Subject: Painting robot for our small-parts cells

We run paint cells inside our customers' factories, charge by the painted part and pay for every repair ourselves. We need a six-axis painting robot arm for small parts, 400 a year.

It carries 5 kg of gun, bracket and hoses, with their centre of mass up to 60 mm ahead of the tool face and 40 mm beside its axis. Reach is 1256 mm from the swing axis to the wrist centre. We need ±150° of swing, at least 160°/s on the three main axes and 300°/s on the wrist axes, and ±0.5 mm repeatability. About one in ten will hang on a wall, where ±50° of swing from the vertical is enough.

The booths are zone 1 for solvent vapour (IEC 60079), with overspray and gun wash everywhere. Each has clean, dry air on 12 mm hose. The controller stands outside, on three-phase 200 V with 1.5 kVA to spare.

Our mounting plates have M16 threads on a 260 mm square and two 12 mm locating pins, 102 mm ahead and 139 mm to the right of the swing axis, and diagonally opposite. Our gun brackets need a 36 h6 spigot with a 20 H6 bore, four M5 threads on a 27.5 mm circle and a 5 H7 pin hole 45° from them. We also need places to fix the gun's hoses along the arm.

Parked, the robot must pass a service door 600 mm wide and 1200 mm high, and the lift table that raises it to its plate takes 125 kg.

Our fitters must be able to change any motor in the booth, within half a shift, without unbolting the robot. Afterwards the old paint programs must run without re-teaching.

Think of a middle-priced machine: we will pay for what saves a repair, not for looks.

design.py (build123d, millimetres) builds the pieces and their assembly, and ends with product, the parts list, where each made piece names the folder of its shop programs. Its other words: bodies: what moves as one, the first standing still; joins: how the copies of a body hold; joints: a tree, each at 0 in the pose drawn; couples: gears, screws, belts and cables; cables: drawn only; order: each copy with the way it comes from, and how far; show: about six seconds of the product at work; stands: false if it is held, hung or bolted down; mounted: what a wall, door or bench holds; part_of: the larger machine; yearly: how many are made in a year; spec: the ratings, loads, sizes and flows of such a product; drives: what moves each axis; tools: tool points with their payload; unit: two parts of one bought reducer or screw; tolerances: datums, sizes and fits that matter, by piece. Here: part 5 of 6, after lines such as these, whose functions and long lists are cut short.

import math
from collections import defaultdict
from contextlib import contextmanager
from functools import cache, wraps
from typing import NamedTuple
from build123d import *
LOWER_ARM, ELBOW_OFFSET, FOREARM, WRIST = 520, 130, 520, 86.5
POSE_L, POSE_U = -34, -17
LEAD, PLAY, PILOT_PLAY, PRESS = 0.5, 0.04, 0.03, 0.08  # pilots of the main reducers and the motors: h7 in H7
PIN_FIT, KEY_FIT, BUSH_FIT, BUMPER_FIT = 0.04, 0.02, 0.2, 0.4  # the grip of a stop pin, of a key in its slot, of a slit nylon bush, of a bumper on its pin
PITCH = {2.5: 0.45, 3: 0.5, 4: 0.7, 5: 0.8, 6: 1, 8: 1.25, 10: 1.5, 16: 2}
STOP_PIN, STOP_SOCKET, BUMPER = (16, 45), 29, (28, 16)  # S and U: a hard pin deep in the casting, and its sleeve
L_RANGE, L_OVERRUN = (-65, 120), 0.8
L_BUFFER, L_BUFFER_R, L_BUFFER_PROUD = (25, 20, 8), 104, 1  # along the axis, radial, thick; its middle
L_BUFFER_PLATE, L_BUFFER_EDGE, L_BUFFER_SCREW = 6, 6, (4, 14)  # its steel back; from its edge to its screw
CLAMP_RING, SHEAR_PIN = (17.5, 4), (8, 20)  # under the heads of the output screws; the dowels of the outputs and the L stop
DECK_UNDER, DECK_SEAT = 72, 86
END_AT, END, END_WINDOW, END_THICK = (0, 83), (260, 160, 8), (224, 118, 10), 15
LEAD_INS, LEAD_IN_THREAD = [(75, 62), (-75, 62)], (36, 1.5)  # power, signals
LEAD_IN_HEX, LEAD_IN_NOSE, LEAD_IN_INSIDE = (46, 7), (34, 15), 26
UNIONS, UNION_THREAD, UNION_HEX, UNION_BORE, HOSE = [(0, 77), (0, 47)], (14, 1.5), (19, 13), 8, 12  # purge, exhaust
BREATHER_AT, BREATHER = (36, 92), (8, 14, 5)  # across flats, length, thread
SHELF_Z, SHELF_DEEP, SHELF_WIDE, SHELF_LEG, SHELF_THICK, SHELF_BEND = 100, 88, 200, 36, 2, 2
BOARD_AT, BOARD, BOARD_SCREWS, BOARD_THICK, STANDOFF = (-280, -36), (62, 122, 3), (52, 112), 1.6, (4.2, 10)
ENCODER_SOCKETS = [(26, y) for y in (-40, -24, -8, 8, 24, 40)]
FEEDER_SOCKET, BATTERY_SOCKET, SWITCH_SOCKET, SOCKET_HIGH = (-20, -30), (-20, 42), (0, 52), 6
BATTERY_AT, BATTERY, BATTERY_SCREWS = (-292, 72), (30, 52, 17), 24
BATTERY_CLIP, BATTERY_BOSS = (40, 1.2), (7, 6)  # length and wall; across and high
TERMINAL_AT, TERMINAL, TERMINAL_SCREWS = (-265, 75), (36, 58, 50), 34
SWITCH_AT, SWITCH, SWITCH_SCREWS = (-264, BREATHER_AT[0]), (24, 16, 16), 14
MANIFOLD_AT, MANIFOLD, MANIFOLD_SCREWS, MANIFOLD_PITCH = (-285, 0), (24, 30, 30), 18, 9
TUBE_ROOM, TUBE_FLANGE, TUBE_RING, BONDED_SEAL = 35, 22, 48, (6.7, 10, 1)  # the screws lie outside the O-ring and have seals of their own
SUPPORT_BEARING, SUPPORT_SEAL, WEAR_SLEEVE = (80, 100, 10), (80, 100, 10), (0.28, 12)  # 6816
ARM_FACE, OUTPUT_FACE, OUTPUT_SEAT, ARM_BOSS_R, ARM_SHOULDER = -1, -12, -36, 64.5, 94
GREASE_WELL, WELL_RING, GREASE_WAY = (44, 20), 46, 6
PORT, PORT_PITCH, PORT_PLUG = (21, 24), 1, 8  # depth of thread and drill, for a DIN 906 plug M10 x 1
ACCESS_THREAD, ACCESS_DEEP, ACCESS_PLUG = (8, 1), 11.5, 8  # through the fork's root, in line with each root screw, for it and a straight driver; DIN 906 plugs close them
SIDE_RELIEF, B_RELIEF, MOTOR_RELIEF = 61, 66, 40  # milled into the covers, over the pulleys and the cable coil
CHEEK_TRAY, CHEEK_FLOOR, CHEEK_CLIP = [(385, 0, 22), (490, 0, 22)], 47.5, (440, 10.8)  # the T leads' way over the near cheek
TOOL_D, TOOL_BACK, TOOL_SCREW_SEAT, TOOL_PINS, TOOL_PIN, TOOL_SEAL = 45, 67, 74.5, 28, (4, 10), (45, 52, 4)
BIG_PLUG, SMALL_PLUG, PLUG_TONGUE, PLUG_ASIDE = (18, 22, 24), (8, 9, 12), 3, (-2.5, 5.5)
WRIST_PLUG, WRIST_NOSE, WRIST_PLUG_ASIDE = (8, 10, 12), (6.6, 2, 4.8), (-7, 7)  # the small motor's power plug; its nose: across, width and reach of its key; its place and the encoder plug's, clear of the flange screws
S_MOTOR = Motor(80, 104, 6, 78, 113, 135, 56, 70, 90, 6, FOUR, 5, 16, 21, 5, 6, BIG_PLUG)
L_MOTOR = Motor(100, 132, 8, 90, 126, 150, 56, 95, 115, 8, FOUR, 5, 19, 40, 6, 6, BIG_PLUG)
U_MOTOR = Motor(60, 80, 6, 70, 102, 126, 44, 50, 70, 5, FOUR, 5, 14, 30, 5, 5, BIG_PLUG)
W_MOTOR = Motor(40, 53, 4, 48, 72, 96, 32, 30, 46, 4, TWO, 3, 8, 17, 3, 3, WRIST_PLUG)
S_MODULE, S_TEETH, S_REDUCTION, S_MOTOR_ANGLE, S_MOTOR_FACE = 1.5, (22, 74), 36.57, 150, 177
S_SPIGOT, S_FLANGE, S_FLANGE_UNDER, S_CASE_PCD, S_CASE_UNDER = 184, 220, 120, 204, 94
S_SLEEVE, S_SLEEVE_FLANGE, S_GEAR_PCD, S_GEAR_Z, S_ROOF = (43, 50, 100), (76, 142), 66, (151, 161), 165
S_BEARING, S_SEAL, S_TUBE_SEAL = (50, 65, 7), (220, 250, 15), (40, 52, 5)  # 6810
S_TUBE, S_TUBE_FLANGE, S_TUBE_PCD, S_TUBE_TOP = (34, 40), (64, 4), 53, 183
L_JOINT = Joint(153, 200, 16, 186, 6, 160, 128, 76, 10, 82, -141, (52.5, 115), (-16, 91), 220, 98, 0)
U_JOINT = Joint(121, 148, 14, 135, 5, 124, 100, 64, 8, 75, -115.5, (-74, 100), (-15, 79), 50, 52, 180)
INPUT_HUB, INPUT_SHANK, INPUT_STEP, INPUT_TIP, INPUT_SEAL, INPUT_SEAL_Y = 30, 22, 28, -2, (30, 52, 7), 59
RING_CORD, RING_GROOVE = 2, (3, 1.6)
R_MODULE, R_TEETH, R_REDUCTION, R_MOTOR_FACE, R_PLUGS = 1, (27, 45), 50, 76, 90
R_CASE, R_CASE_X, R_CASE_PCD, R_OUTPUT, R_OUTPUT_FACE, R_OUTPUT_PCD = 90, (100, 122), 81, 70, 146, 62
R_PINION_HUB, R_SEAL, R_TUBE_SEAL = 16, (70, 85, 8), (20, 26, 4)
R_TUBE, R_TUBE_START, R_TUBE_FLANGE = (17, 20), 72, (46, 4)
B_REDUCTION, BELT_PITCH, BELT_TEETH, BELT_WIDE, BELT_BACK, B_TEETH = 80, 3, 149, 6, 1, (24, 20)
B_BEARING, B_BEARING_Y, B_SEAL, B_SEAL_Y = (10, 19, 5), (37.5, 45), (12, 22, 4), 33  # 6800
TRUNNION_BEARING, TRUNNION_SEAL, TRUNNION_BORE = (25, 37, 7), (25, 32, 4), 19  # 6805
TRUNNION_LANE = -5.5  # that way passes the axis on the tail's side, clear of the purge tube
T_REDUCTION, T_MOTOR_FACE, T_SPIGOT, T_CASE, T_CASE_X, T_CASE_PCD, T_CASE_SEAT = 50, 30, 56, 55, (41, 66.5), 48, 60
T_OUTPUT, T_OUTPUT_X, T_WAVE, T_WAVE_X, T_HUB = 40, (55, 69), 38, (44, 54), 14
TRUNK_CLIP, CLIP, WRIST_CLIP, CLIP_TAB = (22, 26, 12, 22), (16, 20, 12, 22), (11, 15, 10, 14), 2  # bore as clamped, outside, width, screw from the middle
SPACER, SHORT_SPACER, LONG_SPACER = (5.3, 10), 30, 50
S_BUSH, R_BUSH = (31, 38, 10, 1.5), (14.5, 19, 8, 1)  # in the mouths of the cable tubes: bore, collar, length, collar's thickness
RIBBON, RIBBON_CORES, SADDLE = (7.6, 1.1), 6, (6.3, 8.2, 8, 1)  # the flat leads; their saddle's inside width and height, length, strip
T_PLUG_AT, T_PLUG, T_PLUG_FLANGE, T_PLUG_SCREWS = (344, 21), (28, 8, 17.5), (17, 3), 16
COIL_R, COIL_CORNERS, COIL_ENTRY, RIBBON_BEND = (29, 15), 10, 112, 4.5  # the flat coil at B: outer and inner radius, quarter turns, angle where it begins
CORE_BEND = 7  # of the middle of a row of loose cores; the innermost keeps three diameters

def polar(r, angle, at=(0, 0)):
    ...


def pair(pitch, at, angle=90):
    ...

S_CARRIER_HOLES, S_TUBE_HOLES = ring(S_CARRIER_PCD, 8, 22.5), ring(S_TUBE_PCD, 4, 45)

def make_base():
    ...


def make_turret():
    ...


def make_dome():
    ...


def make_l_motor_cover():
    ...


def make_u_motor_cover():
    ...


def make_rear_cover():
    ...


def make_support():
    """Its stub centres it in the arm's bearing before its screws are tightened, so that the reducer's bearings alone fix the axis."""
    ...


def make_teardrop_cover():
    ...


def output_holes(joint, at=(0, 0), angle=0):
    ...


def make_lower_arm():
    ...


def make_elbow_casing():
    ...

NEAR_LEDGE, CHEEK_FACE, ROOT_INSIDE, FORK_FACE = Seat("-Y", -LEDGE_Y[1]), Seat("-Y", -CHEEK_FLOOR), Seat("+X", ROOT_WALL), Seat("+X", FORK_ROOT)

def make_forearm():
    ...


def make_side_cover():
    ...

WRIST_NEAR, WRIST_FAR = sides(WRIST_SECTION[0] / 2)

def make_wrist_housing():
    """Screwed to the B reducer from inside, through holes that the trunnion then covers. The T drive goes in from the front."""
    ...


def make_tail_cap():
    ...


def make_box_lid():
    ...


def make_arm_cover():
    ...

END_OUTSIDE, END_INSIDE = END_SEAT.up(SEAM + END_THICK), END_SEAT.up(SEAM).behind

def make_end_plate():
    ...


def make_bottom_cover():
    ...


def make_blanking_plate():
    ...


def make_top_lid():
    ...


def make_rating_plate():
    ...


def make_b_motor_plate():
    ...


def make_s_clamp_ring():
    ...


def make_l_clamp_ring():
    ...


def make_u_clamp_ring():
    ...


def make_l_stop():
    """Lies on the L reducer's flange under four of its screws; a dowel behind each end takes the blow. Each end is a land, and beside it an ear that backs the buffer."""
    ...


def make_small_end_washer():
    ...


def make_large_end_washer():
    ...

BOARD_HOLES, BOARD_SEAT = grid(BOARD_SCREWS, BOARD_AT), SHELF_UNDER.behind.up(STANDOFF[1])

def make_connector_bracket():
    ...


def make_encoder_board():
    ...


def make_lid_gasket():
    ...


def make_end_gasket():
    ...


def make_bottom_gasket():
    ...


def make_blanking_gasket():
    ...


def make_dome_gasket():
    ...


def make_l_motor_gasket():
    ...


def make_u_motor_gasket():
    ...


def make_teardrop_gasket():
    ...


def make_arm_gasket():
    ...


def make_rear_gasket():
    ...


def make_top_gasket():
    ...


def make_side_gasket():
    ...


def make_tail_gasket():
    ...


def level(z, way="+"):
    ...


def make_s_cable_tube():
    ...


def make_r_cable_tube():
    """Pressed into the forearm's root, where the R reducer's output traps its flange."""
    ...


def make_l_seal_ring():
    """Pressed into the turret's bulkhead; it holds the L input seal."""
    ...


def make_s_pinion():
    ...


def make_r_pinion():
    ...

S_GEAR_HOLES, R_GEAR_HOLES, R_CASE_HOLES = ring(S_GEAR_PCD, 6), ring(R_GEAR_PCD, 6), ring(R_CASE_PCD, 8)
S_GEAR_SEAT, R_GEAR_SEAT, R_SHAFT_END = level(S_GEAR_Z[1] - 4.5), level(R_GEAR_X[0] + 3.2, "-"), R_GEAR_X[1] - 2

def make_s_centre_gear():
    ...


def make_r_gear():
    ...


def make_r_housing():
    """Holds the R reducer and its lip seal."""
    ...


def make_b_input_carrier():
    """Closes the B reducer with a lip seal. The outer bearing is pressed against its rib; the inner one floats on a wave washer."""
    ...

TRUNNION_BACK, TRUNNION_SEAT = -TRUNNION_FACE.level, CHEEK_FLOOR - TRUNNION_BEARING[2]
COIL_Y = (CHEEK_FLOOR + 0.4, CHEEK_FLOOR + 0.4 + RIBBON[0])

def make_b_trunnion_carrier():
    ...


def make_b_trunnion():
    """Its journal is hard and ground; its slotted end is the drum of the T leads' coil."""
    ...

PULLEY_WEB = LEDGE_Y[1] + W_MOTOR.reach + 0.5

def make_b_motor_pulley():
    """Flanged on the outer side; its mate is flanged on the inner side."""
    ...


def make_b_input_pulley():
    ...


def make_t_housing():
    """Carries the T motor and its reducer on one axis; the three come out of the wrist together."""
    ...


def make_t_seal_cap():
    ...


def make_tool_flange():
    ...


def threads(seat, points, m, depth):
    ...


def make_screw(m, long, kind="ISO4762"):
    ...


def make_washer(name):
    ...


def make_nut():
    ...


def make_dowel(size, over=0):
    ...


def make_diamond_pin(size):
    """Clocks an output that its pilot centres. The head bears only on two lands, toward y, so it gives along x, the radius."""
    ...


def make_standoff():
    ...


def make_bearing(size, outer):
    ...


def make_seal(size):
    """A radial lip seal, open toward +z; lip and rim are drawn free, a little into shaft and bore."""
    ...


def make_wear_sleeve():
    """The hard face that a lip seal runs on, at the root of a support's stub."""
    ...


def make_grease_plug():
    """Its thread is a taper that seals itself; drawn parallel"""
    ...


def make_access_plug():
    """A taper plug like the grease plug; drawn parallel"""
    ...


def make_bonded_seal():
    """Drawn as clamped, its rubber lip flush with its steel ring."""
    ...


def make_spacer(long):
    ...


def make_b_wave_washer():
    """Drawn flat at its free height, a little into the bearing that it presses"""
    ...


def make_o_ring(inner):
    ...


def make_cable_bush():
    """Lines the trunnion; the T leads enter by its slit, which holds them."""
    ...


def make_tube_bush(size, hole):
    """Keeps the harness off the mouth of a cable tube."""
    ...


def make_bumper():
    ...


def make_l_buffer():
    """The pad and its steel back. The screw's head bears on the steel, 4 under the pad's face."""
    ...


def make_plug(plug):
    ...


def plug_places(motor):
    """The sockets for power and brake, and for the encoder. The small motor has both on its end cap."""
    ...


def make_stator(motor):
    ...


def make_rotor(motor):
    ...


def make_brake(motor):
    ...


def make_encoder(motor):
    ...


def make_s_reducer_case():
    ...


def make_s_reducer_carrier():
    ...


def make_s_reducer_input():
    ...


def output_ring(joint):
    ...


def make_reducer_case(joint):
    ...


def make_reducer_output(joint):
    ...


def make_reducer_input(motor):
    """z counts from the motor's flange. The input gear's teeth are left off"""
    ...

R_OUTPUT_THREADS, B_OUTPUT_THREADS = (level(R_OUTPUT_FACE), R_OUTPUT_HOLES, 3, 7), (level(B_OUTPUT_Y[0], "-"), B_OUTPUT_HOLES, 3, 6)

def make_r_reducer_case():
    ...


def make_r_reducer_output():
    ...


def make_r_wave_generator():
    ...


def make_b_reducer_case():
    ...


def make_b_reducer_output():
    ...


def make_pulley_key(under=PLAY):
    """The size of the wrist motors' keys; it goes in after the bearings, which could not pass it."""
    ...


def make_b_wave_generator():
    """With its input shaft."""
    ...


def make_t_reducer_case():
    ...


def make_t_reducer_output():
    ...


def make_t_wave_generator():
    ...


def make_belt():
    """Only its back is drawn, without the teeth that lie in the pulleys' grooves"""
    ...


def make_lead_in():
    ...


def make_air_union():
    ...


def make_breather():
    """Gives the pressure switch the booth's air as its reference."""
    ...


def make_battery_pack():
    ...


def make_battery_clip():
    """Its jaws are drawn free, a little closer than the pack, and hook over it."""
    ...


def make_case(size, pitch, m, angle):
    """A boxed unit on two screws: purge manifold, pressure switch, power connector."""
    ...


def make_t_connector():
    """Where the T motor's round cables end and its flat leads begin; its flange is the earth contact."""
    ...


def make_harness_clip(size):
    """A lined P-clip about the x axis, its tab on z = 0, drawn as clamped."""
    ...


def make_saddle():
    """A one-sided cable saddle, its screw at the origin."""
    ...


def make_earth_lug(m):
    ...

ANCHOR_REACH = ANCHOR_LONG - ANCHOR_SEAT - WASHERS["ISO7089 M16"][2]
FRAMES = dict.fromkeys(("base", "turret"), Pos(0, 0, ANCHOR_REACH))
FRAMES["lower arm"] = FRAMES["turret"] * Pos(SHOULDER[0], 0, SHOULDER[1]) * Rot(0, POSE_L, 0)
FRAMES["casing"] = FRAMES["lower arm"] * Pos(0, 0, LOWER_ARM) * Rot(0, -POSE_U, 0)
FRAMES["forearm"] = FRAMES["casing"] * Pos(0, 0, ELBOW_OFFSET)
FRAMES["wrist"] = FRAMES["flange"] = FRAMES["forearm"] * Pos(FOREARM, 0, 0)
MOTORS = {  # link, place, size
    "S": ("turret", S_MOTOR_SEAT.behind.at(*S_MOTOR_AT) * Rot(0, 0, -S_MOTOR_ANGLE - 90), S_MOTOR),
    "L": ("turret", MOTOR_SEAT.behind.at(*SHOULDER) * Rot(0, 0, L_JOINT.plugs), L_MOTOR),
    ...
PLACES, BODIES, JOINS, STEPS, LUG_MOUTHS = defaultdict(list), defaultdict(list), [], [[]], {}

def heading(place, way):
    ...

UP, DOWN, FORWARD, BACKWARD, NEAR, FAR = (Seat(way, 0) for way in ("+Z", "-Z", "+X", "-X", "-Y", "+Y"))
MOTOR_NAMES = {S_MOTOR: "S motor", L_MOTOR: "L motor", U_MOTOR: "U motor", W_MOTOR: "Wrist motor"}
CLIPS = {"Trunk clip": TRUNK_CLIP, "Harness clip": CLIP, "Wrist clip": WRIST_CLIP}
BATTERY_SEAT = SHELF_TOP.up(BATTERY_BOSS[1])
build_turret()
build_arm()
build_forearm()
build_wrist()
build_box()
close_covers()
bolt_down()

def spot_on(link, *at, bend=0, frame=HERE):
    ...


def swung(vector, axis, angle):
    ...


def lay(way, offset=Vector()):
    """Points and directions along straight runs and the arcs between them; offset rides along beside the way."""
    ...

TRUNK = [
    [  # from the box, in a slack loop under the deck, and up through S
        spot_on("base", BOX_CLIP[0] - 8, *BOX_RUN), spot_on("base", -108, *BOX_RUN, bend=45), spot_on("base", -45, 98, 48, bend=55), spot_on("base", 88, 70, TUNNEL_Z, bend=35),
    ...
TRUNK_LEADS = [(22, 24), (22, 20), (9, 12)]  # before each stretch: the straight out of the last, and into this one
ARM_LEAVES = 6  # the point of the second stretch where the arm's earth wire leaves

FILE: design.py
SLOTS = {  # each lead's place (radius, angle) in each stretch that it follows; they fill the clips
    "S power": [(3.5, 300)], "S signal": [(9, 165)], "L power": [(3.5, 120)], "L signal": [(9, 75)], "L air": [(9, 45)],
    "U power": [(4.9, 210), (1.5, 340)], "U signal": [(9, 225), (6, 40)], "U air": [(9, 195), (6, 0)], "R power": [(9, 135), (6, 320)], "R signal": [(9, 105), (6, 280)],
    "B power": [(9, 315), (6, 160), (3.5, 190)], "B signal": [(9, 285), (6, 120), (3.5, 118)], "T power": [(9, 345), (6, 200), (3.5, 262)], "T signal": [(9, 15), (6, 240), (3.5, 334)],
    "T air": [(9, 255), (6, 80), (3.5, 46)], "lower arm earth": [(4.8, 48), (2.7, 194)], "forearm earth": [(4.8, 12), (2.7, 126), (0, 0)],
}
POWER_D, SIGNAL_D, AIR_D, WRIST_AIR_D, EARTH_D = {"S": 7, "L": 7, "U": 5, "R": 4, "B": 4, "T": 4}, 4, 4, 3, 3
AIR, EARTH_WIRE, POWER_LEAD, SIGNAL_LEAD = "blue plastic", "#7fae2a plastic", "orange rubber", "grey rubber"


def at_plug(axis, signal, way, back=0):
    """Where a cable enters a motor's plug along way (in the motor's frame), or a point that far before it."""
    link, place, motor = MOTORS[axis]
    size, way = SMALL_PLUG if signal else motor.plug, Vector(way)
    mouth = Vector(size[0] / 2, 0, 0) - Vector(*(w * s / 2 for w, s in zip(way, size))) - way * back
    return spot_on(link, *mouth, frame=place * plug_places(motor)[signal])


def at_lug(name, back):
    """A point before an earth lug, and its mouth."""
    link, mouth = LUG_MOUTHS[name]
    return [(link, (mouth * Pos(x, 0, 0)).position, 0) for x in (back, 0)]


def on(link, *points):
    return [spot_on(link, *p) for p in points]


def branch(axis, signal):
    """From the trunk to a motor: the first straight run, and the corners up to the plug."""
    down, inward = (0, 0, -1), (-1, 0, 0)
    if axis == "T":
        y = NEAR_LEDGE.level - T_PLUG[2] + (6.5, 2.2)[signal]
        return 14 + 4 * signal, on("forearm", (302 + 4 * signal, y, T_PLUG_AT[1]), (T_PLUG_AT[0] - T_PLUG[0] / 2, y, T_PLUG_AT[1]))
    run, way, entry, back = {
        ("S", 0): (24, on("turret", (60, -34, 192), (-20, -72, 198)), down, 56),
        ("S", 1): (15, on("turret", (48, -30, 284), (-20, -32, 297)), (0, 1, 0), 30),
        ("L", 0): (42, on("turret", (62, 88, 244), (128, 88, 244)), down, 44),
        ("L", 1): (28, on("turret", (52, 100, 256), (137, 100, 256)), inward, 46),
        ("U", 0): (18, on("casing", (52, -2, 172), (52, 92, 172), (26, 92, 27)), down, None),
        ("U", 1): (14, on("casing", (42, -4, 174), (36, 99, 174), (30, 99, 44)), inward, 18),
        ("R", 0): (12, on("casing", (32, 8, 156)), down, 28),
        ("R", 1): (12, on("casing", (24, 8, 156)), down, 20),
        ("B", 0): (14, on("forearm", (303, -10, -21), (274, -10, -3)), inward, 27),
        ("B", 1): (14, on("forearm", (303, -10, -26), (272, -10, -12)), inward, 31),
    }[axis, signal]
    return run, [*way, *([at_plug(axis, signal, entry, back)] if back else []), at_plug(axis, signal, entry)]


def bent(spots, radius):
    return [(link, at, radius) for link, at, _ in spots]


def cable(d, finish, through):
    return {"d": d, "finish": finish, "through": [[link, tuple(at), tuple(way)] for link, at, way in through]}


def ahead(point, run):
    link, at, way = point
    return link, at + way * run, 0


def along_trunk(name, d, finish, socket, run, spots, leaves=None):
    """From a socket in the box through its slots in the trunk; it leaves with a straight run and goes on by the spots."""
    radius, through = 3 * d + 1, [("base", spot_on("base", *socket)[1], Vector(1, 0, 0))]
    for k, ((r, angle), stretch, (out, into)) in enumerate(zip(SLOTS[name], TRUNK, TRUNK_LEADS)):
        link, first, _ = stretch[0]
        across = (stretch[1][1] - first).normalized()
        offset = swung(heading(FRAMES[link], (0, 0, r)), across, angle)
        laid = lay(stretch[:leaves if k == 1 else None], offset)
        through += lay(bent([through[-1], ahead(through[-1], out), ahead(laid[0], -into), laid[0]], radius if k else max(radius, 22)))[1:-1] + laid
    return cable(d, finish, through + lay(bent([through[-1], ahead(through[-1], run), *spots], radius))[1:])


def motor_cable(axis, signal):
    number = "SLURBT".index(axis)
    if signal:
        u, v = ENCODER_SOCKETS[number]
        socket = BOARD_AT[0] + u + 4, BOARD_AT[1] + v, BOARD_SEAT.level + BOARD_THICK + SOCKET_HIGH / 2
        return along_trunk(f"{axis} signal", SIGNAL_D, SIGNAL_LEAD, socket, *branch(axis, signal))
    socket = TERMINAL_AT[0] + TERMINAL[0] / 2, TERMINAL_AT[1] + 16 * (number % 3 - 1), SHELF_Z - 14 - 14 * (number // 3)
    return along_trunk(f"{axis} power", POWER_D[axis], POWER_LEAD, socket, *branch(axis, signal))

def flat_leads():
    """Three ribbons (the wrist's earth, T power, T signal), drawn core by core and wound like a clock spring round the trunnion. B opens and closes the coil.

    As ribbons they bend only flatwise. From the bush's slit on they are split into loose cores, which turn with the wrist and don't flex:
    down the bore beside the purge tube, and flat between the wrist's wall and the motor.
    """
    (outer, inner), y, thick, low = COIL_R, -sum(COIL_Y) / 2, RIBBON[1], WRIST_NEAR.level + 12
    lane, lines = WRIST_AIR_D / 2 + 1.5 * thick, [(outer + (inner - outer) * k / COIL_CORNERS, COIL_ENTRY - 90 * k) for k in range(COIL_CORNERS + 1)]
    meets = lambda r, angle, z: (r - z * math.sin(math.radians(angle))) / math.cos(math.radians(angle))
    start, turns = T_PLUG_AT[0] + T_PLUG[0] / 2, [(polar(*after, polar(*before)), after[0]) for before, after in zip(lines, lines[1:])]
    way = [
        *bent(on("forearm", (start, y, T_PLUG_AT[1]), (start + 18, y, T_PLUG_AT[1]), (CHEEK_CLIP[0] - 16, y, lane), (FOREARM + meets(*lines[0], lane), y, lane)), 20),
        *(spot_on("forearm" if k < COIL_CORNERS - 1 else "wrist", u + FOREARM * (k < COIL_CORNERS - 1), y, v, bend=r) for k, ((u, v), r) in enumerate(turns)),
        spot_on("wrist", TRUNNION_LANE, y, meets(inner, 90 - lines[-1][1], TRUNNION_LANE), bend=RIBBON_BEND),
        spot_on("wrist", TRUNNION_LANE, y, 0, bend=CORE_BEND),
        *bent(on("wrist", (TRUNNION_LANE, low, 0), (-11, low, 0)), RIBBON_BEND),
    ]
    to_plug = lambda signal, y: on("wrist", (-34, y, -WRIST_PLUG_ASIDE[signal]), (T_MOTOR_FACE - W_MOTOR.brake - 1, y, -WRIST_PLUG_ASIDE[signal]))
    ends = [
        (EARTH_WIRE, on("wrist", (-19, low + thick, 10.5), (-19, -10.9, 22), (-19, 8.5, 22), (-19, 15.7, 14.8), (-27, 15.7, 14.8))),  # over the motor
        (POWER_LEAD, to_plug(0, low)),
        (SIGNAL_LEAD, to_plug(1, low - thick)),
    ]
    to_lug, cores = bent([*on("wrist", (-36, 15.7, 14.8), (-41.4, 15.7, 14.8)), *at_lug("wrist", 9.3)], RIBBON_BEND), []
    for k, (finish, spots) in enumerate(ends):
        layer = heading(FRAMES["forearm"], (0, 0, (k - 1) * thick))
        middle = lay(way, layer)[-1]
        onward = bent([middle, ahead(middle, 8), *spots], CORE_BEND)
        for n, bunched in enumerate((180, 120, 240, 60, 300, 0)):
            across = RIBBON[0] * (n - (RIBBON_CORES - 1) / 2) / RIBBON_CORES
            laid = lay(way, layer + heading(FRAMES["forearm"], (0, across, 0)))
            laid += lay(onward, laid[-1][1] - middle[1])[1:]
            if finish == EARTH_WIRE:  # its cores are bunched into one lug
                laid += lay(to_lug, swung((laid[-1][1] - spots[-1][1]) * (thick / across), laid[-1][2], bunched))
            cores.append(cable(thick, finish, laid))
    return cores


def purge_tubes():
    """One to each dead end: the L motor's cover, the wrist and the U motor's cover.

    The wrist's is thinner, of nylon heat-set to its last bend. It stands still on the B axis, 1 mm or more from the cores that swing round it.
    """
    held, over = CHEEK_FACE.level - SADDLE[1] + WRIST_AIR_D / 2 + 0.2, WRIST_AIR_D / 2 + 0.5 - SIDE_RELIEF
    ways = [
        ("L", AIR_D, 27, on("turret", (48, 102, 236), (106, 102, 244), (106, 200, 250))),
        ("T", WRIST_AIR_D, 6, on("forearm", (312, -50, -21), (352, -50, -21), (380, held, -14), (415, held, 0), (455, held, 0), (490, over, 0), (FOREARM, over, 0), (FOREARM, -TRUNNION_BACK, 0))),
        ("U", AIR_D, 14, on("casing", (22, -4, 172), (14, 97, 172), (14, 97, 52), (14, 190, 52))),
    ]
    x, y = MANIFOLD_AT[0] + MANIFOLD[0] / 2, MANIFOLD_AT[1]
    return [along_trunk(f"{axis} air", d, AIR, (x, y + MANIFOLD_PITCH * (1 - k), UNIONS[0][1]), run, spots) for k, (axis, d, run, spots) in enumerate(ways)]


def box_cable(d, finish, *spots):
    return cable(d, finish, lay(bent([spot_on("base", *p) for p in spots], 3 * d + 1)))


def earth_wires():
    """From the feeder's earth core, 2.5 mm2 each, to a stud on the end plate, the base, the lower arm and the forearm."""
    (x, y), under, face = TERMINAL_AT, SHELF_Z - TERMINAL[2], TERMINAL_AT[0] + TERMINAL[0] / 2
    wires = []
    for name, side in ("end plate", -2), ("base", 8):
        before, mouth = at_lug(name, 14)
        z = mouth[1].Z - ANCHOR_REACH
        wires.append(cable(EARTH_D, EARTH_WIRE, lay(bent([*on("base", (x, y + side, under), (x, y + side, z), (before[1].X, y + side, z)), mouth], 3 * EARTH_D + 1))))
    return [
        *wires,
        along_trunk("lower arm earth", EARTH_D, EARTH_WIRE, (face, y + 8, under + 8), 14, at_lug("lower arm", 30), ARM_LEAVES),
        along_trunk("forearm earth", EARTH_D, EARTH_WIRE, (face, y - 8, under + 8), 8, at_lug("forearm", 10)),
    ]


def harness():
    inside, board_top = END_INSIDE.level + LEAD_IN_INSIDE, BOARD_SEAT.level + BOARD_THICK
    feeder, battery, switch = ((BOARD_AT[0] + u, BOARD_AT[1] + v) for u, v in (FEEDER_SOCKET, BATTERY_SOCKET, SWITCH_SOCKET))
    over, high, socket_top, switch_face = board_top + 23, board_top + 29, board_top + SOCKET_HIGH, SWITCH_AT[0] + SWITCH[0] / 2
    leads = [
        [(*BATTERY_AT, BATTERY_SEAT.level + BATTERY[2]), (*BATTERY_AT, over), (*battery, over), (*battery, socket_top)],
        [(switch_face, *BREATHER_AT), (switch_face + 12, *BREATHER_AT), (switch_face + 12, switch[1] - 6, BREATHER_AT[1]), (switch_face + 12, switch[1] - 6, over), (*switch, over), (*switch, socket_top)],
    ]
    return [
        *(motor_cable(axis, signal) for axis in MOTORS for signal in (0, 1)),
        *flat_leads(),
        *earth_wires(),
        *purge_tubes(),
        box_cable(UNION_BORE, AIR, (END_INSIDE.level + 10, *UNIONS[0]), (MANIFOLD_AT[0] - MANIFOLD[0] / 2, *UNIONS[0])),
        box_cable(AIR_D, "white plastic", (END_INSIDE.level + BREATHER[1], *BREATHER_AT), (SWITCH_AT[0] - SWITCH[0] / 2, *BREATHER_AT)),
        box_cable(16, "black rubber", (inside, *LEAD_INS[0]), (TERMINAL_AT[0] - TERMINAL[0] / 2, *LEAD_INS[0])),
        box_cable(6, "grey rubber", (inside, *LEAD_INS[1]), (-236, -86, LEAD_INS[1][1]), (-236, -86, high), (*feeder, high), (*feeder, board_top + 9)),
        *(box_cable(1.5, finish, *((x + side, y + side, z) for x, y, z in lead)) for lead in leads for side, finish in ((-0.8, "red rubber"), (0.8, "black rubber"))),
    ]


# ======== Pieces
# The castings are heat-treated to T6 before they are machined, and impregnated and leak-tested after it. Their routes order these from the foundry, without steps of their own
# The last coat is sprayed on the whole robot, over screw heads, gasket edges, bumpers and reducer rims; each lists it as its own finish
# Socket screws are class 12.9. All go in with thread-locking sealant, which also closes the threads that run through a wall.
# Metal-to-metal faces of reducers, motors and housings are closed with liquid sealant, which is not drawn
BLUE, CASTING, BAR, GEAR_STEEL = "#1679de paint", "aluminium A356", "aluminium 6061-T6", "case-hardening steel 16MnCr5"


def made(material, finish, *names):
    return {name: {"folder": name.lower().replace(" ", "_"), "material": material, "finish": finish} for name in names}


def bought(name, finish, grams, material="steel", **more):
    return {"bought": name, "finish": finish, "material": material, "grams": grams, **more}


def motor_pieces(motor, rating, brake, grams):
    name = f"AC servomotor {rating}, 200 V, with 24 V spring brake of {brake} N m, absolute encoder, oil seal and keyed shaft {motor.shaft} x {motor.reach}"
    looks = {"stator": "black paint", "rotor": "steel", "brake": "dark grey paint", "encoder": "#b02020 plastic"}
    pieces = {f"{MOTOR_NAMES[motor]} {part}": bought(name, finish, g) for (part, finish), g in zip(looks.items(), grams)}
    pieces[f"{MOTOR_NAMES[motor]} rotor"]["threads"] = threads(level(motor.reach), [(0, 0)], motor.tip, 2.5 * motor.tip)
    return pieces


def cycloidal_pieces(axis, joint, torque, grams):
    name = f"cycloidal reducer {joint.ratio}:1, {torque} N m, with main bearings, output seal and input gear"
    return {
        f"{axis} reducer case": bought(name, BLUE, grams[0]),
        f"{axis} reducer output": bought(name, "steel", grams[1], threads=threads(level(-OUTPUT_FACE), output_holes(joint), joint.output_screw, 20)),
        f"{axis} reducer input gear": bought(name, "steel", grams[2]),
        f"{axis} output O-ring": {"bought": f"ORING {output_ring(joint)}x{RING_CORD}", "material": "rubber FKM"},
    }


def bearing_pieces(piece, name, grams=None):
    return {f"{piece} {side} ring": bought(name, "steel", grams / 2) if grams else {"bought": name} for side in ("outer", "inner")}


def lip_seal(size, grams, kind="FKM"):
    return bought("radial lip seal {} x {} x {} ".format(*size) + kind, "#5a3a2a rubber", grams, "rubber FKM")


def screw_size(name):
    """Thread, length and standard of a screw, from its name."""
    m, long = name.rpartition(" M")[2].split("x")
    return float(m) if "." in m else int(m), int(long), {"Button": "ISO7380", "Countersunk": "ISO10642"}.get(name.split()[0], "ISO4762")


def screw_piece(name):
    m, long, kind = screw_size(name)
    looks = {"Painted": {"finish": BLUE}, "Anchor": {"finish": "blackened steel", "hosted": True}, "Earth": {"finish": "brass"}}
    return {"bought": f"{kind} M{m}x{long}", **looks.get(name.split()[0], {})}


def male(thread, long=END_THICK):
    return [{"male": True, "d": thread[0], "pitch": thread[1], "from": (0, 0, 0), "to": (0, 0, -long)}]


S_REDUCER = f"hollow cycloidal reducer {S_REDUCTION}:1, 265 N m, with main bearings and input sleeve"
R_REDUCER = f"hollow strain wave reducer size 20, {R_REDUCTION}:1, with crossed-roller bearing"
B_REDUCER = f"strain wave reducer size 14, {B_REDUCTION}:1, with crossed-roller bearing, output seal and input shaft"
T_REDUCER = f"strain wave reducer size 14, {T_REDUCTION}:1, with crossed-roller bearing"
THINNER_PROOF = "with PTFE lips on an FKM body"  # where overspray and gun wash reach
SCREWS = sorted(name for name in PLACES if " M" in name and "x" in name.rpartition(" M")[2])
PIECES = {
    **made(CASTING, BLUE, "Base", "Turret", "Dome", "L motor cover", "Support", "Teardrop cover", "Lower arm", "Elbow casing", "U motor cover", "Rear cover", "Forearm", "Side cover", "Tail cap"),
    **made(BAR, BLUE, "Box lid", "Arm cover", "Top lid", "R housing", "Wrist housing", "T housing", "T seal cap"),
    **made(BAR, "#9a8a40 anodised aluminium", "End plate"),
    **made(BAR, "aluminium", "B input carrier", "B trunnion carrier", "B motor pulley", "B input pulley", "L seal ring"),
    **made("mild steel S235", "zinc steel", "Bottom cover", "Blanking plate", "B motor plate", "Large end washer"),
    **made("steel DC01", "zinc steel", "Connector bracket", "Small end washer"),
    **made("brass C260", "brass", "Rating plate"),
    **made("steel C45", "blackened steel", "S cable tube", "R cable tube", "S clamp ring", "L clamp ring", "U clamp ring"),
    **made("steel C45", BLUE, "L stop"),
    **made("stainless steel 420", "steel", "B trunnion"),
    **made("steel C45", "brass", "Tool flange"),
    **made(GEAR_STEEL, "steel", "S pinion", "S centre gear", "R pinion", "R gear"),
    **made("rubber FKM", "#1568c0 rubber", *(name for name in PLACES if name.endswith("gasket"))),
    **made("FR4", "green", "Encoder board"),
    **motor_pieces(S_MOTOR, "750 W, 2.39 N m", 3.8, (1550, 650, 600, 100)),  # on a wall, this brake holds the arm's weight
    **motor_pieces(L_MOTOR, "1000 W, 3.18 N m", 8, (2600, 1000, 900, 100)),
    **motor_pieces(U_MOTOR, "400 W, 1.27 N m", 1.9, (950, 380, 390, 80)),
    **motor_pieces(W_MOTOR, "100 W, 0.318 N m", 0.35, (300, 110, 170, 40)),
    "S reducer case": bought(S_REDUCER, "steel", 3700),
    "S reducer carrier": bought(S_REDUCER, "steel", 4800, threads=threads(level(DECK_SEAT, "-"), S_CARRIER_HOLES, 8, 16)),
    "S reducer input": bought(S_REDUCER, "steel", 450, threads=threads(level(S_GEAR_Z[0]), S_GEAR_HOLES, 4, 9)),
    **cycloidal_pieces("L", L_JOINT, 412, (3600, 5600, 230)),
    **cycloidal_pieces("U", U_JOINT, 167, (1800, 2900, 250)),
    "R reducer case": bought(R_REDUCER, "steel", 450),
    "R reducer output": bought(R_REDUCER, "steel", 680, threads=threads(*R_OUTPUT_THREADS)),
    "R wave generator": bought(R_REDUCER, "steel", 260, threads=threads(level(R_SHAFT_END, "-"), R_GEAR_HOLES, 3, 8)),
    "B reducer case": bought(B_REDUCER, "steel", 110),
    "B reducer output": bought(B_REDUCER, "steel", 180, threads=threads(*B_OUTPUT_THREADS)),
    "B wave generator": bought(B_REDUCER, "steel", 80, threads=threads(level(PULLEY_WEB - 0.5), [(0, 0)], 3, 8)),
    "T reducer case": bought(T_REDUCER, "steel", 180),
    "T reducer output": bought(T_REDUCER, "steel", 140, threads=threads(level(T_OUTPUT_X[1]), [(0, 0)], 5, 12)),
    "T wave generator": bought(T_REDUCER, "steel", 70),
    **bearing_pieces("S centre bearing", "ball bearing 6810, 50 x 65 x 7", 52),
    **bearing_pieces("Support bearing", "ball bearing 6816, 80 x 100 x 10", 150),
    **bearing_pieces("B inner bearing", "sealed ball bearing 6800-2RS, 10 x 19 x 5", 5),
    **bearing_pieces("B outer bearing", "sealed ball bearing 6800-2RS, 10 x 19 x 5", 5),
    **bearing_pieces("B trunnion bearing", "BEARING 6805"),
    "S seal": lip_seal(S_SEAL, 190),
    "S tube seal": lip_seal(S_TUBE_SEAL, 10),
    "Input seal": lip_seal(INPUT_SEAL, 12),
    "Support seal": lip_seal(SUPPORT_SEAL, 42, THINNER_PROOF),
    "R seal": lip_seal(R_SEAL, 24, THINNER_PROOF),
    "R tube seal": lip_seal(R_TUBE_SEAL, 2),
    "B input seal": lip_seal(B_SEAL, 2),
    "B trunnion seal": lip_seal(TRUNNION_SEAL, 2, THINNER_PROOF),
    "T seal": lip_seal(TOOL_SEAL, 4, THINNER_PROOF),
    "B wave washer": bought("wave spring washer for a 19 mm bearing, 20 N", "steel", 0.2, "spring steel", flexible=True),
    "Wear sleeve": bought("shaft wear sleeve 80 x 0.28 x 12, hard stainless steel", "steel", 7, "stainless steel"),
    "Tube O-ring": {"bought": f"ORING {TUBE_RING}x{RING_CORD}", "material": "rubber FKM"},
    "Bonded seal": bought("bonded seal washer {} x {} x {}, steel with FKM lip".format(*BONDED_SEAL), "zinc steel", 0.4),
    "Well O-ring": {"bought": f"ORING {WELL_RING}x{RING_CORD}", "material": "rubber FKM"},
    "Belt": bought(f"toothed belt {BELT_PITCH * BELT_TEETH}-3M-{BELT_WIDE}", "black rubber", 7, "rubber CR"),
    "Bumper": bought("polyurethane sleeve 28 x 16 that grips a 16 mm pin, 90 Shore A", "#1568c0 plastic", 8, "TPE"),
    "L buffer": bought("polyurethane buffer {} x {} x {}, 90 Shore A, bonded to a {} mm steel plate with a screw hole".format(*L_BUFFER, L_BUFFER_PLATE), "#1568c0 plastic", 27, "TPE"),
    "Stop pin": bought("hardened, ground oversize dowel pin {} u6 x {}".format(*STOP_PIN), BLUE, 70),
    "Pulley key": bought("square-ended parallel key 3 x 3 x 5", "steel", 0.35),
    "Shear pin": {"bought": "ISO2338 {}x{}".format(*SHEAR_PIN)},
    "Diamond pin": bought("hardened diamond locating pin {} x {}, shank m6, head {} under".format(*SHEAR_PIN, PLAY), "steel", 6.5),
    "Small diamond pin": bought("hardened diamond locating pin {} x {}, shank m6, head {} under".format(*TOOL_PIN, PLAY), "steel", 0.8),
    "Lead-in": bought("pressure-tight feeder receptacle M36 x 1.5 with O-ring", "brass", 310, "brass", threads=male(LEAD_IN_THREAD)),
    "Air union": bought("bulkhead air union M14 x 1.5 for 12 mm hose, 8 mm inside, with O-ring", "brass", 35, "brass", threads=male(UNION_THREAD)),
    "Power connector": bought("modular power connector 250 V, 8 poles of 40 A for S and L and 36 of 16 A, mated pair", "grey plastic", 150, "plastic", threads=threads(DOWN, pair(TERMINAL_SCREWS, (0, 0)), 4, 8)),
    "Battery pack": bought("potted primary lithium battery pack 3.6 V 4 Ah with fuse", "#30308a plastic", 55, "plastic"),
    "Battery clip": bought("spring clip for a 30 mm battery pack, with threaded inserts", "white plastic", 12, "PA6", flexible=True, threads=threads(DOWN, pair(BATTERY_SCREWS, (0, 0)), 3, BATTERY_BOSS[1] - 1)),
    "Purge manifold": bought("push-in manifold, 8 mm to 2 x 4 mm and 3 mm", "aluminium", 45, "aluminium", threads=threads(DOWN, pair(MANIFOLD_SCREWS, (0, 0)), 3, 8)),
    "Breather": bought("push-in fitting M5 for 4 mm tube, with sealing ring and filter", "brass", 5, "brass", threads=male((5, PITCH[5]), BREATHER[2])),
    "Pressure switch": bought("differential pressure switch 5 kPa, 24 V, with 4 mm reference port", "black plastic", 25, "plastic", threads=threads(DOWN, pair(SWITCH_SCREWS, (0, 0), 0), 3, 8)),
    "Power plug": bought("keyed latching 6-pole motor and brake plug 250 V 30 A, with cable clamp", "black plastic", 16, "PBT-GF30"),
    "Wrist power plug": bought("keyed latching 6-pole motor and brake plug 250 V 5 A, round insert, with cable clamp", "black plastic", 3, "PBT-GF30"),
    "Encoder plug": bought("keyed latching 6-pole encoder plug, oblong insert, with cable clamp", "grey plastic", 3, "PBT-GF30"),
    "T connector": bought("keyed latching 14-pole flange connector 250 V 5 A, round cable to flat, mated pair", "black plastic", 10, "PBT-GF30"),
    **{name: bought(f"lined P-clip that clamps a {size[0]} mm bundle", "zinc steel", round(0.6 * size[0])) for name, size in CLIPS.items()},
    "S tube bush": bought(f"nylon collar bush for a {S_TUBE[0]} mm tube", "black plastic", 2, "PA6"),
    "R tube bush": bought(f"nylon collar bush for a {R_TUBE[0]} mm tube", "black plastic", 0.7, "PA6"),
    "Cable bush": bought("slit nylon sleeve 16 x 19 x 21", "black plastic", 2, "PA6"),
    "Cable saddle": bought("cable saddle 6 x 8", "white plastic", 0.5, "plastic"),
    "Earth lug": bought("crimp ring lug M5 for 2.5 to 6 mm2", "brass", 2, "brass"),
    "Small earth lug": bought("crimp ring lug M3 for 1.5 mm2", "brass", 0.6, "brass"),
    "Toothed washer M5": bought("toothed lock washer DIN 6797 A 5.3", "zinc steel", 0.2),
    "Toothed washer M3": bought("toothed lock washer DIN 6797 A 3.2", "zinc steel", 0.05),
    "Grease plug": bought("DIN 906 taper plug M10 x 1", BLUE, 3.5, threads=male((10, PORT_PITCH), PORT_PLUG)),
    "Access plug": bought("DIN 906 taper plug M{} x {}".format(*ACCESS_THREAD), BLUE, 2.2, threads=male(ACCESS_THREAD, ACCESS_PLUG)),
    "Spacer": bought(f"spacer sleeve 5.3 x 10 x {SHORT_SPACER}", "zinc steel", 13),
    "Long spacer": bought(f"spacer sleeve 5.3 x 10 x {LONG_SPACER}", "zinc steel", 22),
    "Nut M5": {"bought": "ISO4032 M5"},
    "Standoff": {"bought": f"STANDOFF M3x{STANDOFF[1]}"},
    "Anchor washer": {"bought": "ISO7089 M16", "finish": "brass"},
    "Washer M4": {"bought": "ISO7089 M4"},
    **{name: screw_piece(name) for name in SCREWS},
}


def copies(name, piece):
    return [piece.moved(place) for place in PLACES[name]]


def screws(name):
    return copies(name, make_screw(*screw_size(name)))


if __name__ == "__main__":
    assembly = Compound(children=[
        *copies("Base", make_base()),  # Base
        *copies("Turret", make_turret()),  # Turret
        *copies("Dome", make_dome()),  # Dome
        *copies("L motor cover", make_l_motor_cover()),  # L motor cover
        *copies("Support", make_support()),  # Support
        *copies("Teardrop cover", make_teardrop_cover()),  # Teardrop cover
        *copies("Lower arm", make_lower_arm()),  # Lower arm
        *copies("Elbow casing", make_elbow_casing()),  # Elbow casing
        *copies("U motor cover", make_u_motor_cover()),  # U motor cover
        *copies("Rear cover", make_rear_cover()),  # Rear cover
        *copies("Forearm", make_forearm()),  # Forearm
        *copies("Side cover", make_side_cover()),  # Side cover
        *copies("Tail cap", make_tail_cap()),  # Tail cap
        *copies("Box lid", make_box_lid()),  # Box lid
        *copies("Arm cover", make_arm_cover()),  # Arm cover
        *copies("Top lid", make_top_lid()),  # Top lid
        *copies("R housing", make_r_housing()),  # R housing
        *copies("Wrist housing", make_wrist_housing()),  # Wrist housing
        *copies("T housing", make_t_housing()),  # T housing
        *copies("T seal cap", make_t_seal_cap()),  # T seal cap
        *copies("End plate", make_end_plate()),  # End plate
        *copies("B input carrier", make_b_input_carrier()),  # B input carrier
        *copies("B trunnion carrier", make_b_trunnion_carrier()),  # B trunnion carrier
        *copies("B motor pulley", make_b_motor_pulley()),  # B motor pulley
        *copies("B input pulley", make_b_input_pulley()),  # B input pulley
        *copies("L seal ring", make_l_seal_ring()),  # L seal ring
        *copies("Bottom cover", make_bottom_cover()),  # Bottom cover
        *copies("Blanking plate", make_blanking_plate()),  # Blanking plate
        *copies("B motor plate", make_b_motor_plate()),  # B motor plate
        *copies("Large end washer", make_large_end_washer()),  # Large end washer
        *copies("Connector bracket", make_connector_bracket()),  # Connector bracket
        *copies("Small end washer", make_small_end_washer()),  # Small end washer
        *copies("Rating plate", make_rating_plate()),  # Rating plate
        *copies("S cable tube", make_s_cable_tube()),  # S cable tube
        *copies("R cable tube", make_r_cable_tube()),  # R cable tube
        *copies("S clamp ring", make_s_clamp_ring()),  # S clamp ring
        *copies("L clamp ring", make_l_clamp_ring()),  # L clamp ring
        *copies("U clamp ring", make_u_clamp_ring()),  # U clamp ring
        *copies("L stop", make_l_stop()),  # L stop
        *copies("B trunnion", make_b_trunnion()),  # B trunnion
        *copies("Tool flange", make_tool_flange()),  # Tool flange
        *copies("S pinion", make_s_pinion()),  # S pinion
        *copies("S centre gear", make_s_centre_gear()),  # S centre gear
        *copies("R pinion", make_r_pinion()),  # R pinion
        *copies("R gear", make_r_gear()),  # R gear
        *copies("Tail gasket", make_tail_gasket()),  # Tail gasket
        *copies("End gasket", make_end_gasket()),  # End gasket
        *copies("Bottom gasket", make_bottom_gasket()),  # Bottom gasket
        *copies("Blanking gasket", make_blanking_gasket()),  # Blanking gasket
        *copies("Lid gasket", make_lid_gasket()),  # Lid gasket
        *copies("Dome gasket", make_dome_gasket()),  # Dome gasket
        *copies("L motor gasket", make_l_motor_gasket()),  # L motor gasket
        *copies("U motor gasket", make_u_motor_gasket()),  # U motor gasket
        *copies("Rear gasket", make_rear_gasket()),  # Rear gasket
        *copies("Top gasket", make_top_gasket()),  # Top gasket
        *copies("Arm gasket", make_arm_gasket()),  # Arm gasket
        *copies("Teardrop gasket", make_teardrop_gasket()),  # Teardrop gasket
        *copies("Side gasket", make_side_gasket()),  # Side gasket
        *copies("Encoder board", make_encoder_board()),  # Encoder board
        *copies("S motor stator", make_stator(S_MOTOR)),  # S motor stator
        *copies("S motor rotor", make_rotor(S_MOTOR)),  # S motor rotor
        *copies("S motor brake", make_brake(S_MOTOR)),  # S motor brake
        *copies("S motor encoder", make_encoder(S_MOTOR)),  # S motor encoder
        *copies("L motor stator", make_stator(L_MOTOR)),  # L motor stator
        *copies("L motor rotor", make_rotor(L_MOTOR)),  # L motor rotor
        *copies("L motor brake", make_brake(L_MOTOR)),  # L motor brake
        *copies("L motor encoder", make_encoder(L_MOTOR)),  # L motor encoder
        *copies("U motor stator", make_stator(U_MOTOR)),  # U motor stator
        *copies("U motor rotor", make_rotor(U_MOTOR)),  # U motor rotor
        *copies("U motor brake", make_brake(U_MOTOR)),  # U motor brake
        *copies("U motor encoder", make_encoder(U_MOTOR)),  # U motor encoder
        *copies("Wrist motor stator", make_stator(W_MOTOR)),  # Wrist motor stator
        *copies("Wrist motor rotor", make_rotor(W_MOTOR)),  # Wrist motor rotor
        *copies("Wrist motor brake", make_brake(W_MOTOR)),  # Wrist motor brake
        *copies("Wrist motor encoder", make_encoder(W_MOTOR)),  # Wrist motor encoder
        *copies("S reducer case", make_s_reducer_case()),  # S reducer case
        *copies("S reducer carrier", make_s_reducer_carrier()),  # S reducer carrier
        *copies("S reducer input", make_s_reducer_input()),  # S reducer input
        *copies("L reducer case", make_reducer_case(L_JOINT)),  # L reducer case
        *copies("L reducer output", make_reducer_output(L_JOINT)),  # L reducer output
        *copies("L reducer input gear", make_reducer_input(L_MOTOR)),  # L reducer input gear
        *copies("L output O-ring", make_o_ring(output_ring(L_JOINT))),  # L output O-ring
        *copies("U reducer case", make_reducer_case(U_JOINT)),  # U reducer case
        *copies("U reducer output", make_reducer_output(U_JOINT)),  # U reducer output
        *copies("U reducer input gear", make_reducer_input(U_MOTOR)),  # U reducer input gear
        *copies("U output O-ring", make_o_ring(output_ring(U_JOINT))),  # U output O-ring
        *copies("R reducer case", make_r_reducer_case()),  # R reducer case
        *copies("R reducer output", make_r_reducer_output()),  # R reducer output
        *copies("R wave generator", make_r_wave_generator()),  # R wave generator
        *copies("B reducer case", make_b_reducer_case()),  # B reducer case
        *copies("B reducer output", make_b_reducer_output()),  # B reducer output
        *copies("B wave generator", make_b_wave_generator()),  # B wave generator
        *copies("T reducer case", make_t_reducer_case()),  # T reducer case
        *copies("T reducer output", make_t_reducer_output()),  # T reducer output
        *copies("T wave generator", make_t_wave_generator()),  # T wave generator
        *copies("S centre bearing outer ring", make_bearing(S_BEARING, True)),  # S centre bearing outer ring
        *copies("S centre bearing inner ring", make_bearing(S_BEARING, False)),  # S centre bearing inner ring
        *copies("Support bearing outer ring", make_bearing(SUPPORT_BEARING, True)),  # Support bearing outer ring
        *copies("Support bearing inner ring", make_bearing(SUPPORT_BEARING, False)),  # Support bearing inner ring
        *copies("B inner bearing outer ring", make_bearing(B_BEARING, True)),  # B inner bearing outer ring
        *copies("B inner bearing inner ring", make_bearing(B_BEARING, False)),  # B inner bearing inner ring
        *copies("B outer bearing outer ring", make_bearing(B_BEARING, True)),  # B outer bearing outer ring
        *copies("B outer bearing inner ring", make_bearing(B_BEARING, False)),  # B outer bearing inner ring
        *copies("B trunnion bearing outer ring", make_bearing(TRUNNION_BEARING, True)),  # B trunnion bearing outer ring
        *copies("B trunnion bearing inner ring", make_bearing(TRUNNION_BEARING, False)),  # B trunnion bearing inner ring
        *copies("S seal", make_seal(S_SEAL)),  # S seal
        *copies("S tube seal", make_seal(S_TUBE_SEAL)),  # S tube seal
        *copies("Input seal", make_seal(INPUT_SEAL)),  # Input seal
        *copies("Support seal", make_seal(SUPPORT_SEAL)),  # Support seal
        *copies("R seal", make_seal(R_SEAL)),  # R seal
        *copies("R tube seal", make_seal(R_TUBE_SEAL)),  # R tube seal
        *copies("B input seal", make_seal(B_SEAL)),  # B input seal
        *copies("B trunnion seal", make_seal(TRUNNION_SEAL)),  # B trunnion seal
        *copies("T seal", make_seal(TOOL_SEAL)),  # T seal
        *copies("B wave washer", make_b_wave_washer()),  # B wave washer
        *copies("Wear sleeve", make_wear_sleeve()),  # Wear sleeve
        *copies("Tube O-ring", make_o_ring(TUBE_RING)),  # Tube O-ring
        *copies("Bonded seal", make_bonded_seal()),  # Bonded seal
        *copies("Well O-ring", make_o_ring(WELL_RING)),  # Well O-ring
        *copies("Belt", make_belt()),  # Belt
        *copies("Bumper", make_bumper()),  # Bumper
        *copies("L buffer", make_l_buffer()),  # L buffer
        *copies("Stop pin", make_dowel(STOP_PIN, PIN_FIT)),  # Stop pin
        *copies("Shear pin", make_dowel(SHEAR_PIN)),  # Shear pin
        *copies("Diamond pin", make_diamond_pin(SHEAR_PIN)),  # Diamond pin
        *copies("Pulley key", make_pulley_key()),  # Pulley key
        *copies("Lead-in", make_lead_in()),  # Lead-in
        *copies("Air union", make_air_union()),  # Air union
        *copies("Power connector", make_case(TERMINAL, TERMINAL_SCREWS, 4, 90)),  # Power connector
        *copies("Battery pack", make_battery_pack()),  # Battery pack
        *copies("Battery clip", make_battery_clip()),  # Battery clip
        *copies("Purge manifold", make_case(MANIFOLD, MANIFOLD_SCREWS, 3, 90)),  # Purge manifold
        *copies("Breather", make_breather()),  # Breather
        *copies("Pressure switch", make_case(SWITCH, SWITCH_SCREWS, 3, 0)),  # Pressure switch
        *copies("Power plug", make_plug(BIG_PLUG)),  # Power plug
        *copies("Wrist power plug", make_plug(WRIST_PLUG)),  # Wrist power plug
        *copies("Encoder plug", make_plug(SMALL_PLUG)),  # Encoder plug

        *copies("T connector", make_t_connector()),  # T connector
        *copies("Trunk clip", make_harness_clip(TRUNK_CLIP)),  # Trunk clip
        *copies("Harness clip", make_harness_clip(CLIP)),  # Harness clip
        *copies("Wrist clip", make_harness_clip(WRIST_CLIP)),  # Wrist clip
        *copies("S tube bush", make_tube_bush(S_BUSH, S_TUBE[0])),  # S tube bush
        *copies("R tube bush", make_tube_bush(R_BUSH, R_TUBE[0])),  # R tube bush
        *copies("Cable bush", make_cable_bush()),  # Cable bush
        *copies("Cable saddle", make_saddle()),  # Cable saddle
        *copies("Earth lug", make_earth_lug(5)),  # Earth lug
        *copies("Small earth lug", make_earth_lug(3)),  # Small earth lug
        *copies("Toothed washer M5", make_washer("DIN 6797 M5")),  # Toothed washer M5
        *copies("Toothed washer M3", make_washer("DIN 6797 M3")),  # Toothed washer M3
        *copies("Grease plug", make_grease_plug()),  # Grease plug
        *copies("Access plug", make_access_plug()),  # Access plug
        *copies("Spacer", make_spacer(SHORT_SPACER)),  # Spacer
        *copies("Long spacer", make_spacer(LONG_SPACER)),  # Long spacer
        *copies("Nut M5", make_nut()),  # Nut M5
        *copies("Standoff", make_standoff()),  # Standoff
        *copies("Small diamond pin", make_diamond_pin(TOOL_PIN)),  # Small diamond pin
        *copies("Anchor washer", make_washer("ISO7089 M16")),  # Anchor washer
        *copies("Washer M4", make_washer("ISO7089 M4")),  # Washer M4
        *screws("Anchor bolt M16x50"),  # Anchor bolt M16x50
        *screws("Button screw M2.5x4"),  # Button screw M2.5x4
        *screws("Countersunk screw M3x10"),  # Countersunk screw M3x10
        *screws("Countersunk screw M3x12"),  # Countersunk screw M3x12
        *screws("Countersunk screw M3x8"),  # Countersunk screw M3x8
        *screws("Countersunk screw M4x12"),  # Countersunk screw M4x12
        *screws("Countersunk screw M6x16"),  # Countersunk screw M6x16
        *screws("Earth screw M3x6"),  # Earth screw M3x6
        *screws("Earth screw M5x8"),  # Earth screw M5x8
        *screws("Grease screw M4x5"),  # Grease screw M4x5
        *screws("Painted screw M3x12"),  # Painted screw M3x12
        *screws("Painted screw M4x12"),  # Painted screw M4x12
        *screws("Painted screw M5x16"),  # Painted screw M5x16
        *screws("Painted screw M5x20"),  # Painted screw M5x20
        *screws("Painted screw M6x16"),  # Painted screw M6x16
        *screws("Painted screw M6x25"),  # Painted screw M6x25
        *screws("Painted screw M6x40"),  # Painted screw M6x40
        *screws("Screw M10x45"),  # Screw M10x45
        *screws("Screw M3x10"),  # Screw M3x10
        *screws("Screw M3x20"),  # Screw M3x20
        *screws("Screw M3x25"),  # Screw M3x25
        *screws("Screw M3x6"),  # Screw M3x6
        *screws("Screw M3x8"),  # Screw M3x8
        *screws("Screw M4x10"),  # Screw M4x10
        *screws("Screw M4x12"),  # Screw M4x12
        *screws("Screw M4x14"),  # Screw M4x14
        *screws("Screw M4x8"),  # Screw M4x8
        *screws("Screw M5x10"),  # Screw M5x10
        *screws("Screw M5x12"),  # Screw M5x12
        *screws("Screw M5x16"),  # Screw M5x16
        *screws("Screw M5x20"),  # Screw M5x20
        *screws("Screw M5x40"),  # Screw M5x40
        *screws("Screw M5x55"),  # Screw M5x55
        *screws("Screw M5x60"),  # Screw M5x60
        *screws("Screw M6x16"),  # Screw M6x16
        *screws("Screw M6x20"),  # Screw M6x20
        *screws("Screw M6x45"),  # Screw M6x45
        *screws("Screw M8x20"),  # Screw M8x20
        *screws("Screw M8x30"),  # Screw M8x30
        *screws("Screw M8x35"),  # Screw M8x35
        *screws("Screw M8x45"),  # Screw M8x45
    ])


def hinge(name, on, moves, link, at, axis, limits=None, pose=0):
    joint = {"name": name, "type": "hinge", "on": on, "moves": moves, "at": tuple((FRAMES[link] * Pos(at)).position), "axis": tuple(heading(FRAMES[link], axis))}
    return joint | ({"range": [limit - pose for limit in limits]} if limits else {})


def rotor(axis, way):
    link, place, _ = MOTORS[axis]
    return hinge(f"{axis} rotor", link, f"{axis} rotor", link, place.position, way)


X, Y, Z = (1, 0, 0), (0, 1, 0), (0, 0, 1)
BACK_Y = (0, -1, 0)

product = {
    "name": "Motoman painting robot",
    "yearly": 400,
    "pieces": PIECES,
    "bodies": dict(BODIES),
    "joins": JOINS,
    "joints": [
        hinge("S", "base", "turret", "base", (0, 0, S_FLANGE_UNDER), Z, (-170, 170)),
        hinge("L", "turret", "lower arm", "lower arm", (0, 0, 0), Y, L_RANGE, POSE_L),
        hinge("U", "lower arm", "casing", "casing", (0, 0, 0), BACK_Y, (-70, 140), POSE_U),
        hinge("R", "casing", "forearm", "forearm", (R_CASE_X[1], 0, 0), X, (-190, 190)),
        hinge("B", "forearm", "wrist", "wrist", (0, 0, 0), BACK_Y, (-145, 145)),
        hinge("T", "wrist", "flange", "wrist", (T_CASE_SEAT, 0, 0), X, (-360, 360)),
        hinge("S input", "turret", "S input", "turret", (0, 0, S_ROOF), Z),
        hinge("R input", "casing", "R input", "forearm", (R_CASE_X[1], 0, 0), X),
        hinge("B input", "forearm", "B input", "wrist", (0, B_BEARING_Y[1], 0), BACK_Y),
        rotor("S", Z), rotor("L", Y), rotor("U", BACK_Y), rotor("R", X), rotor("B", BACK_Y), rotor("T", X),
    ],
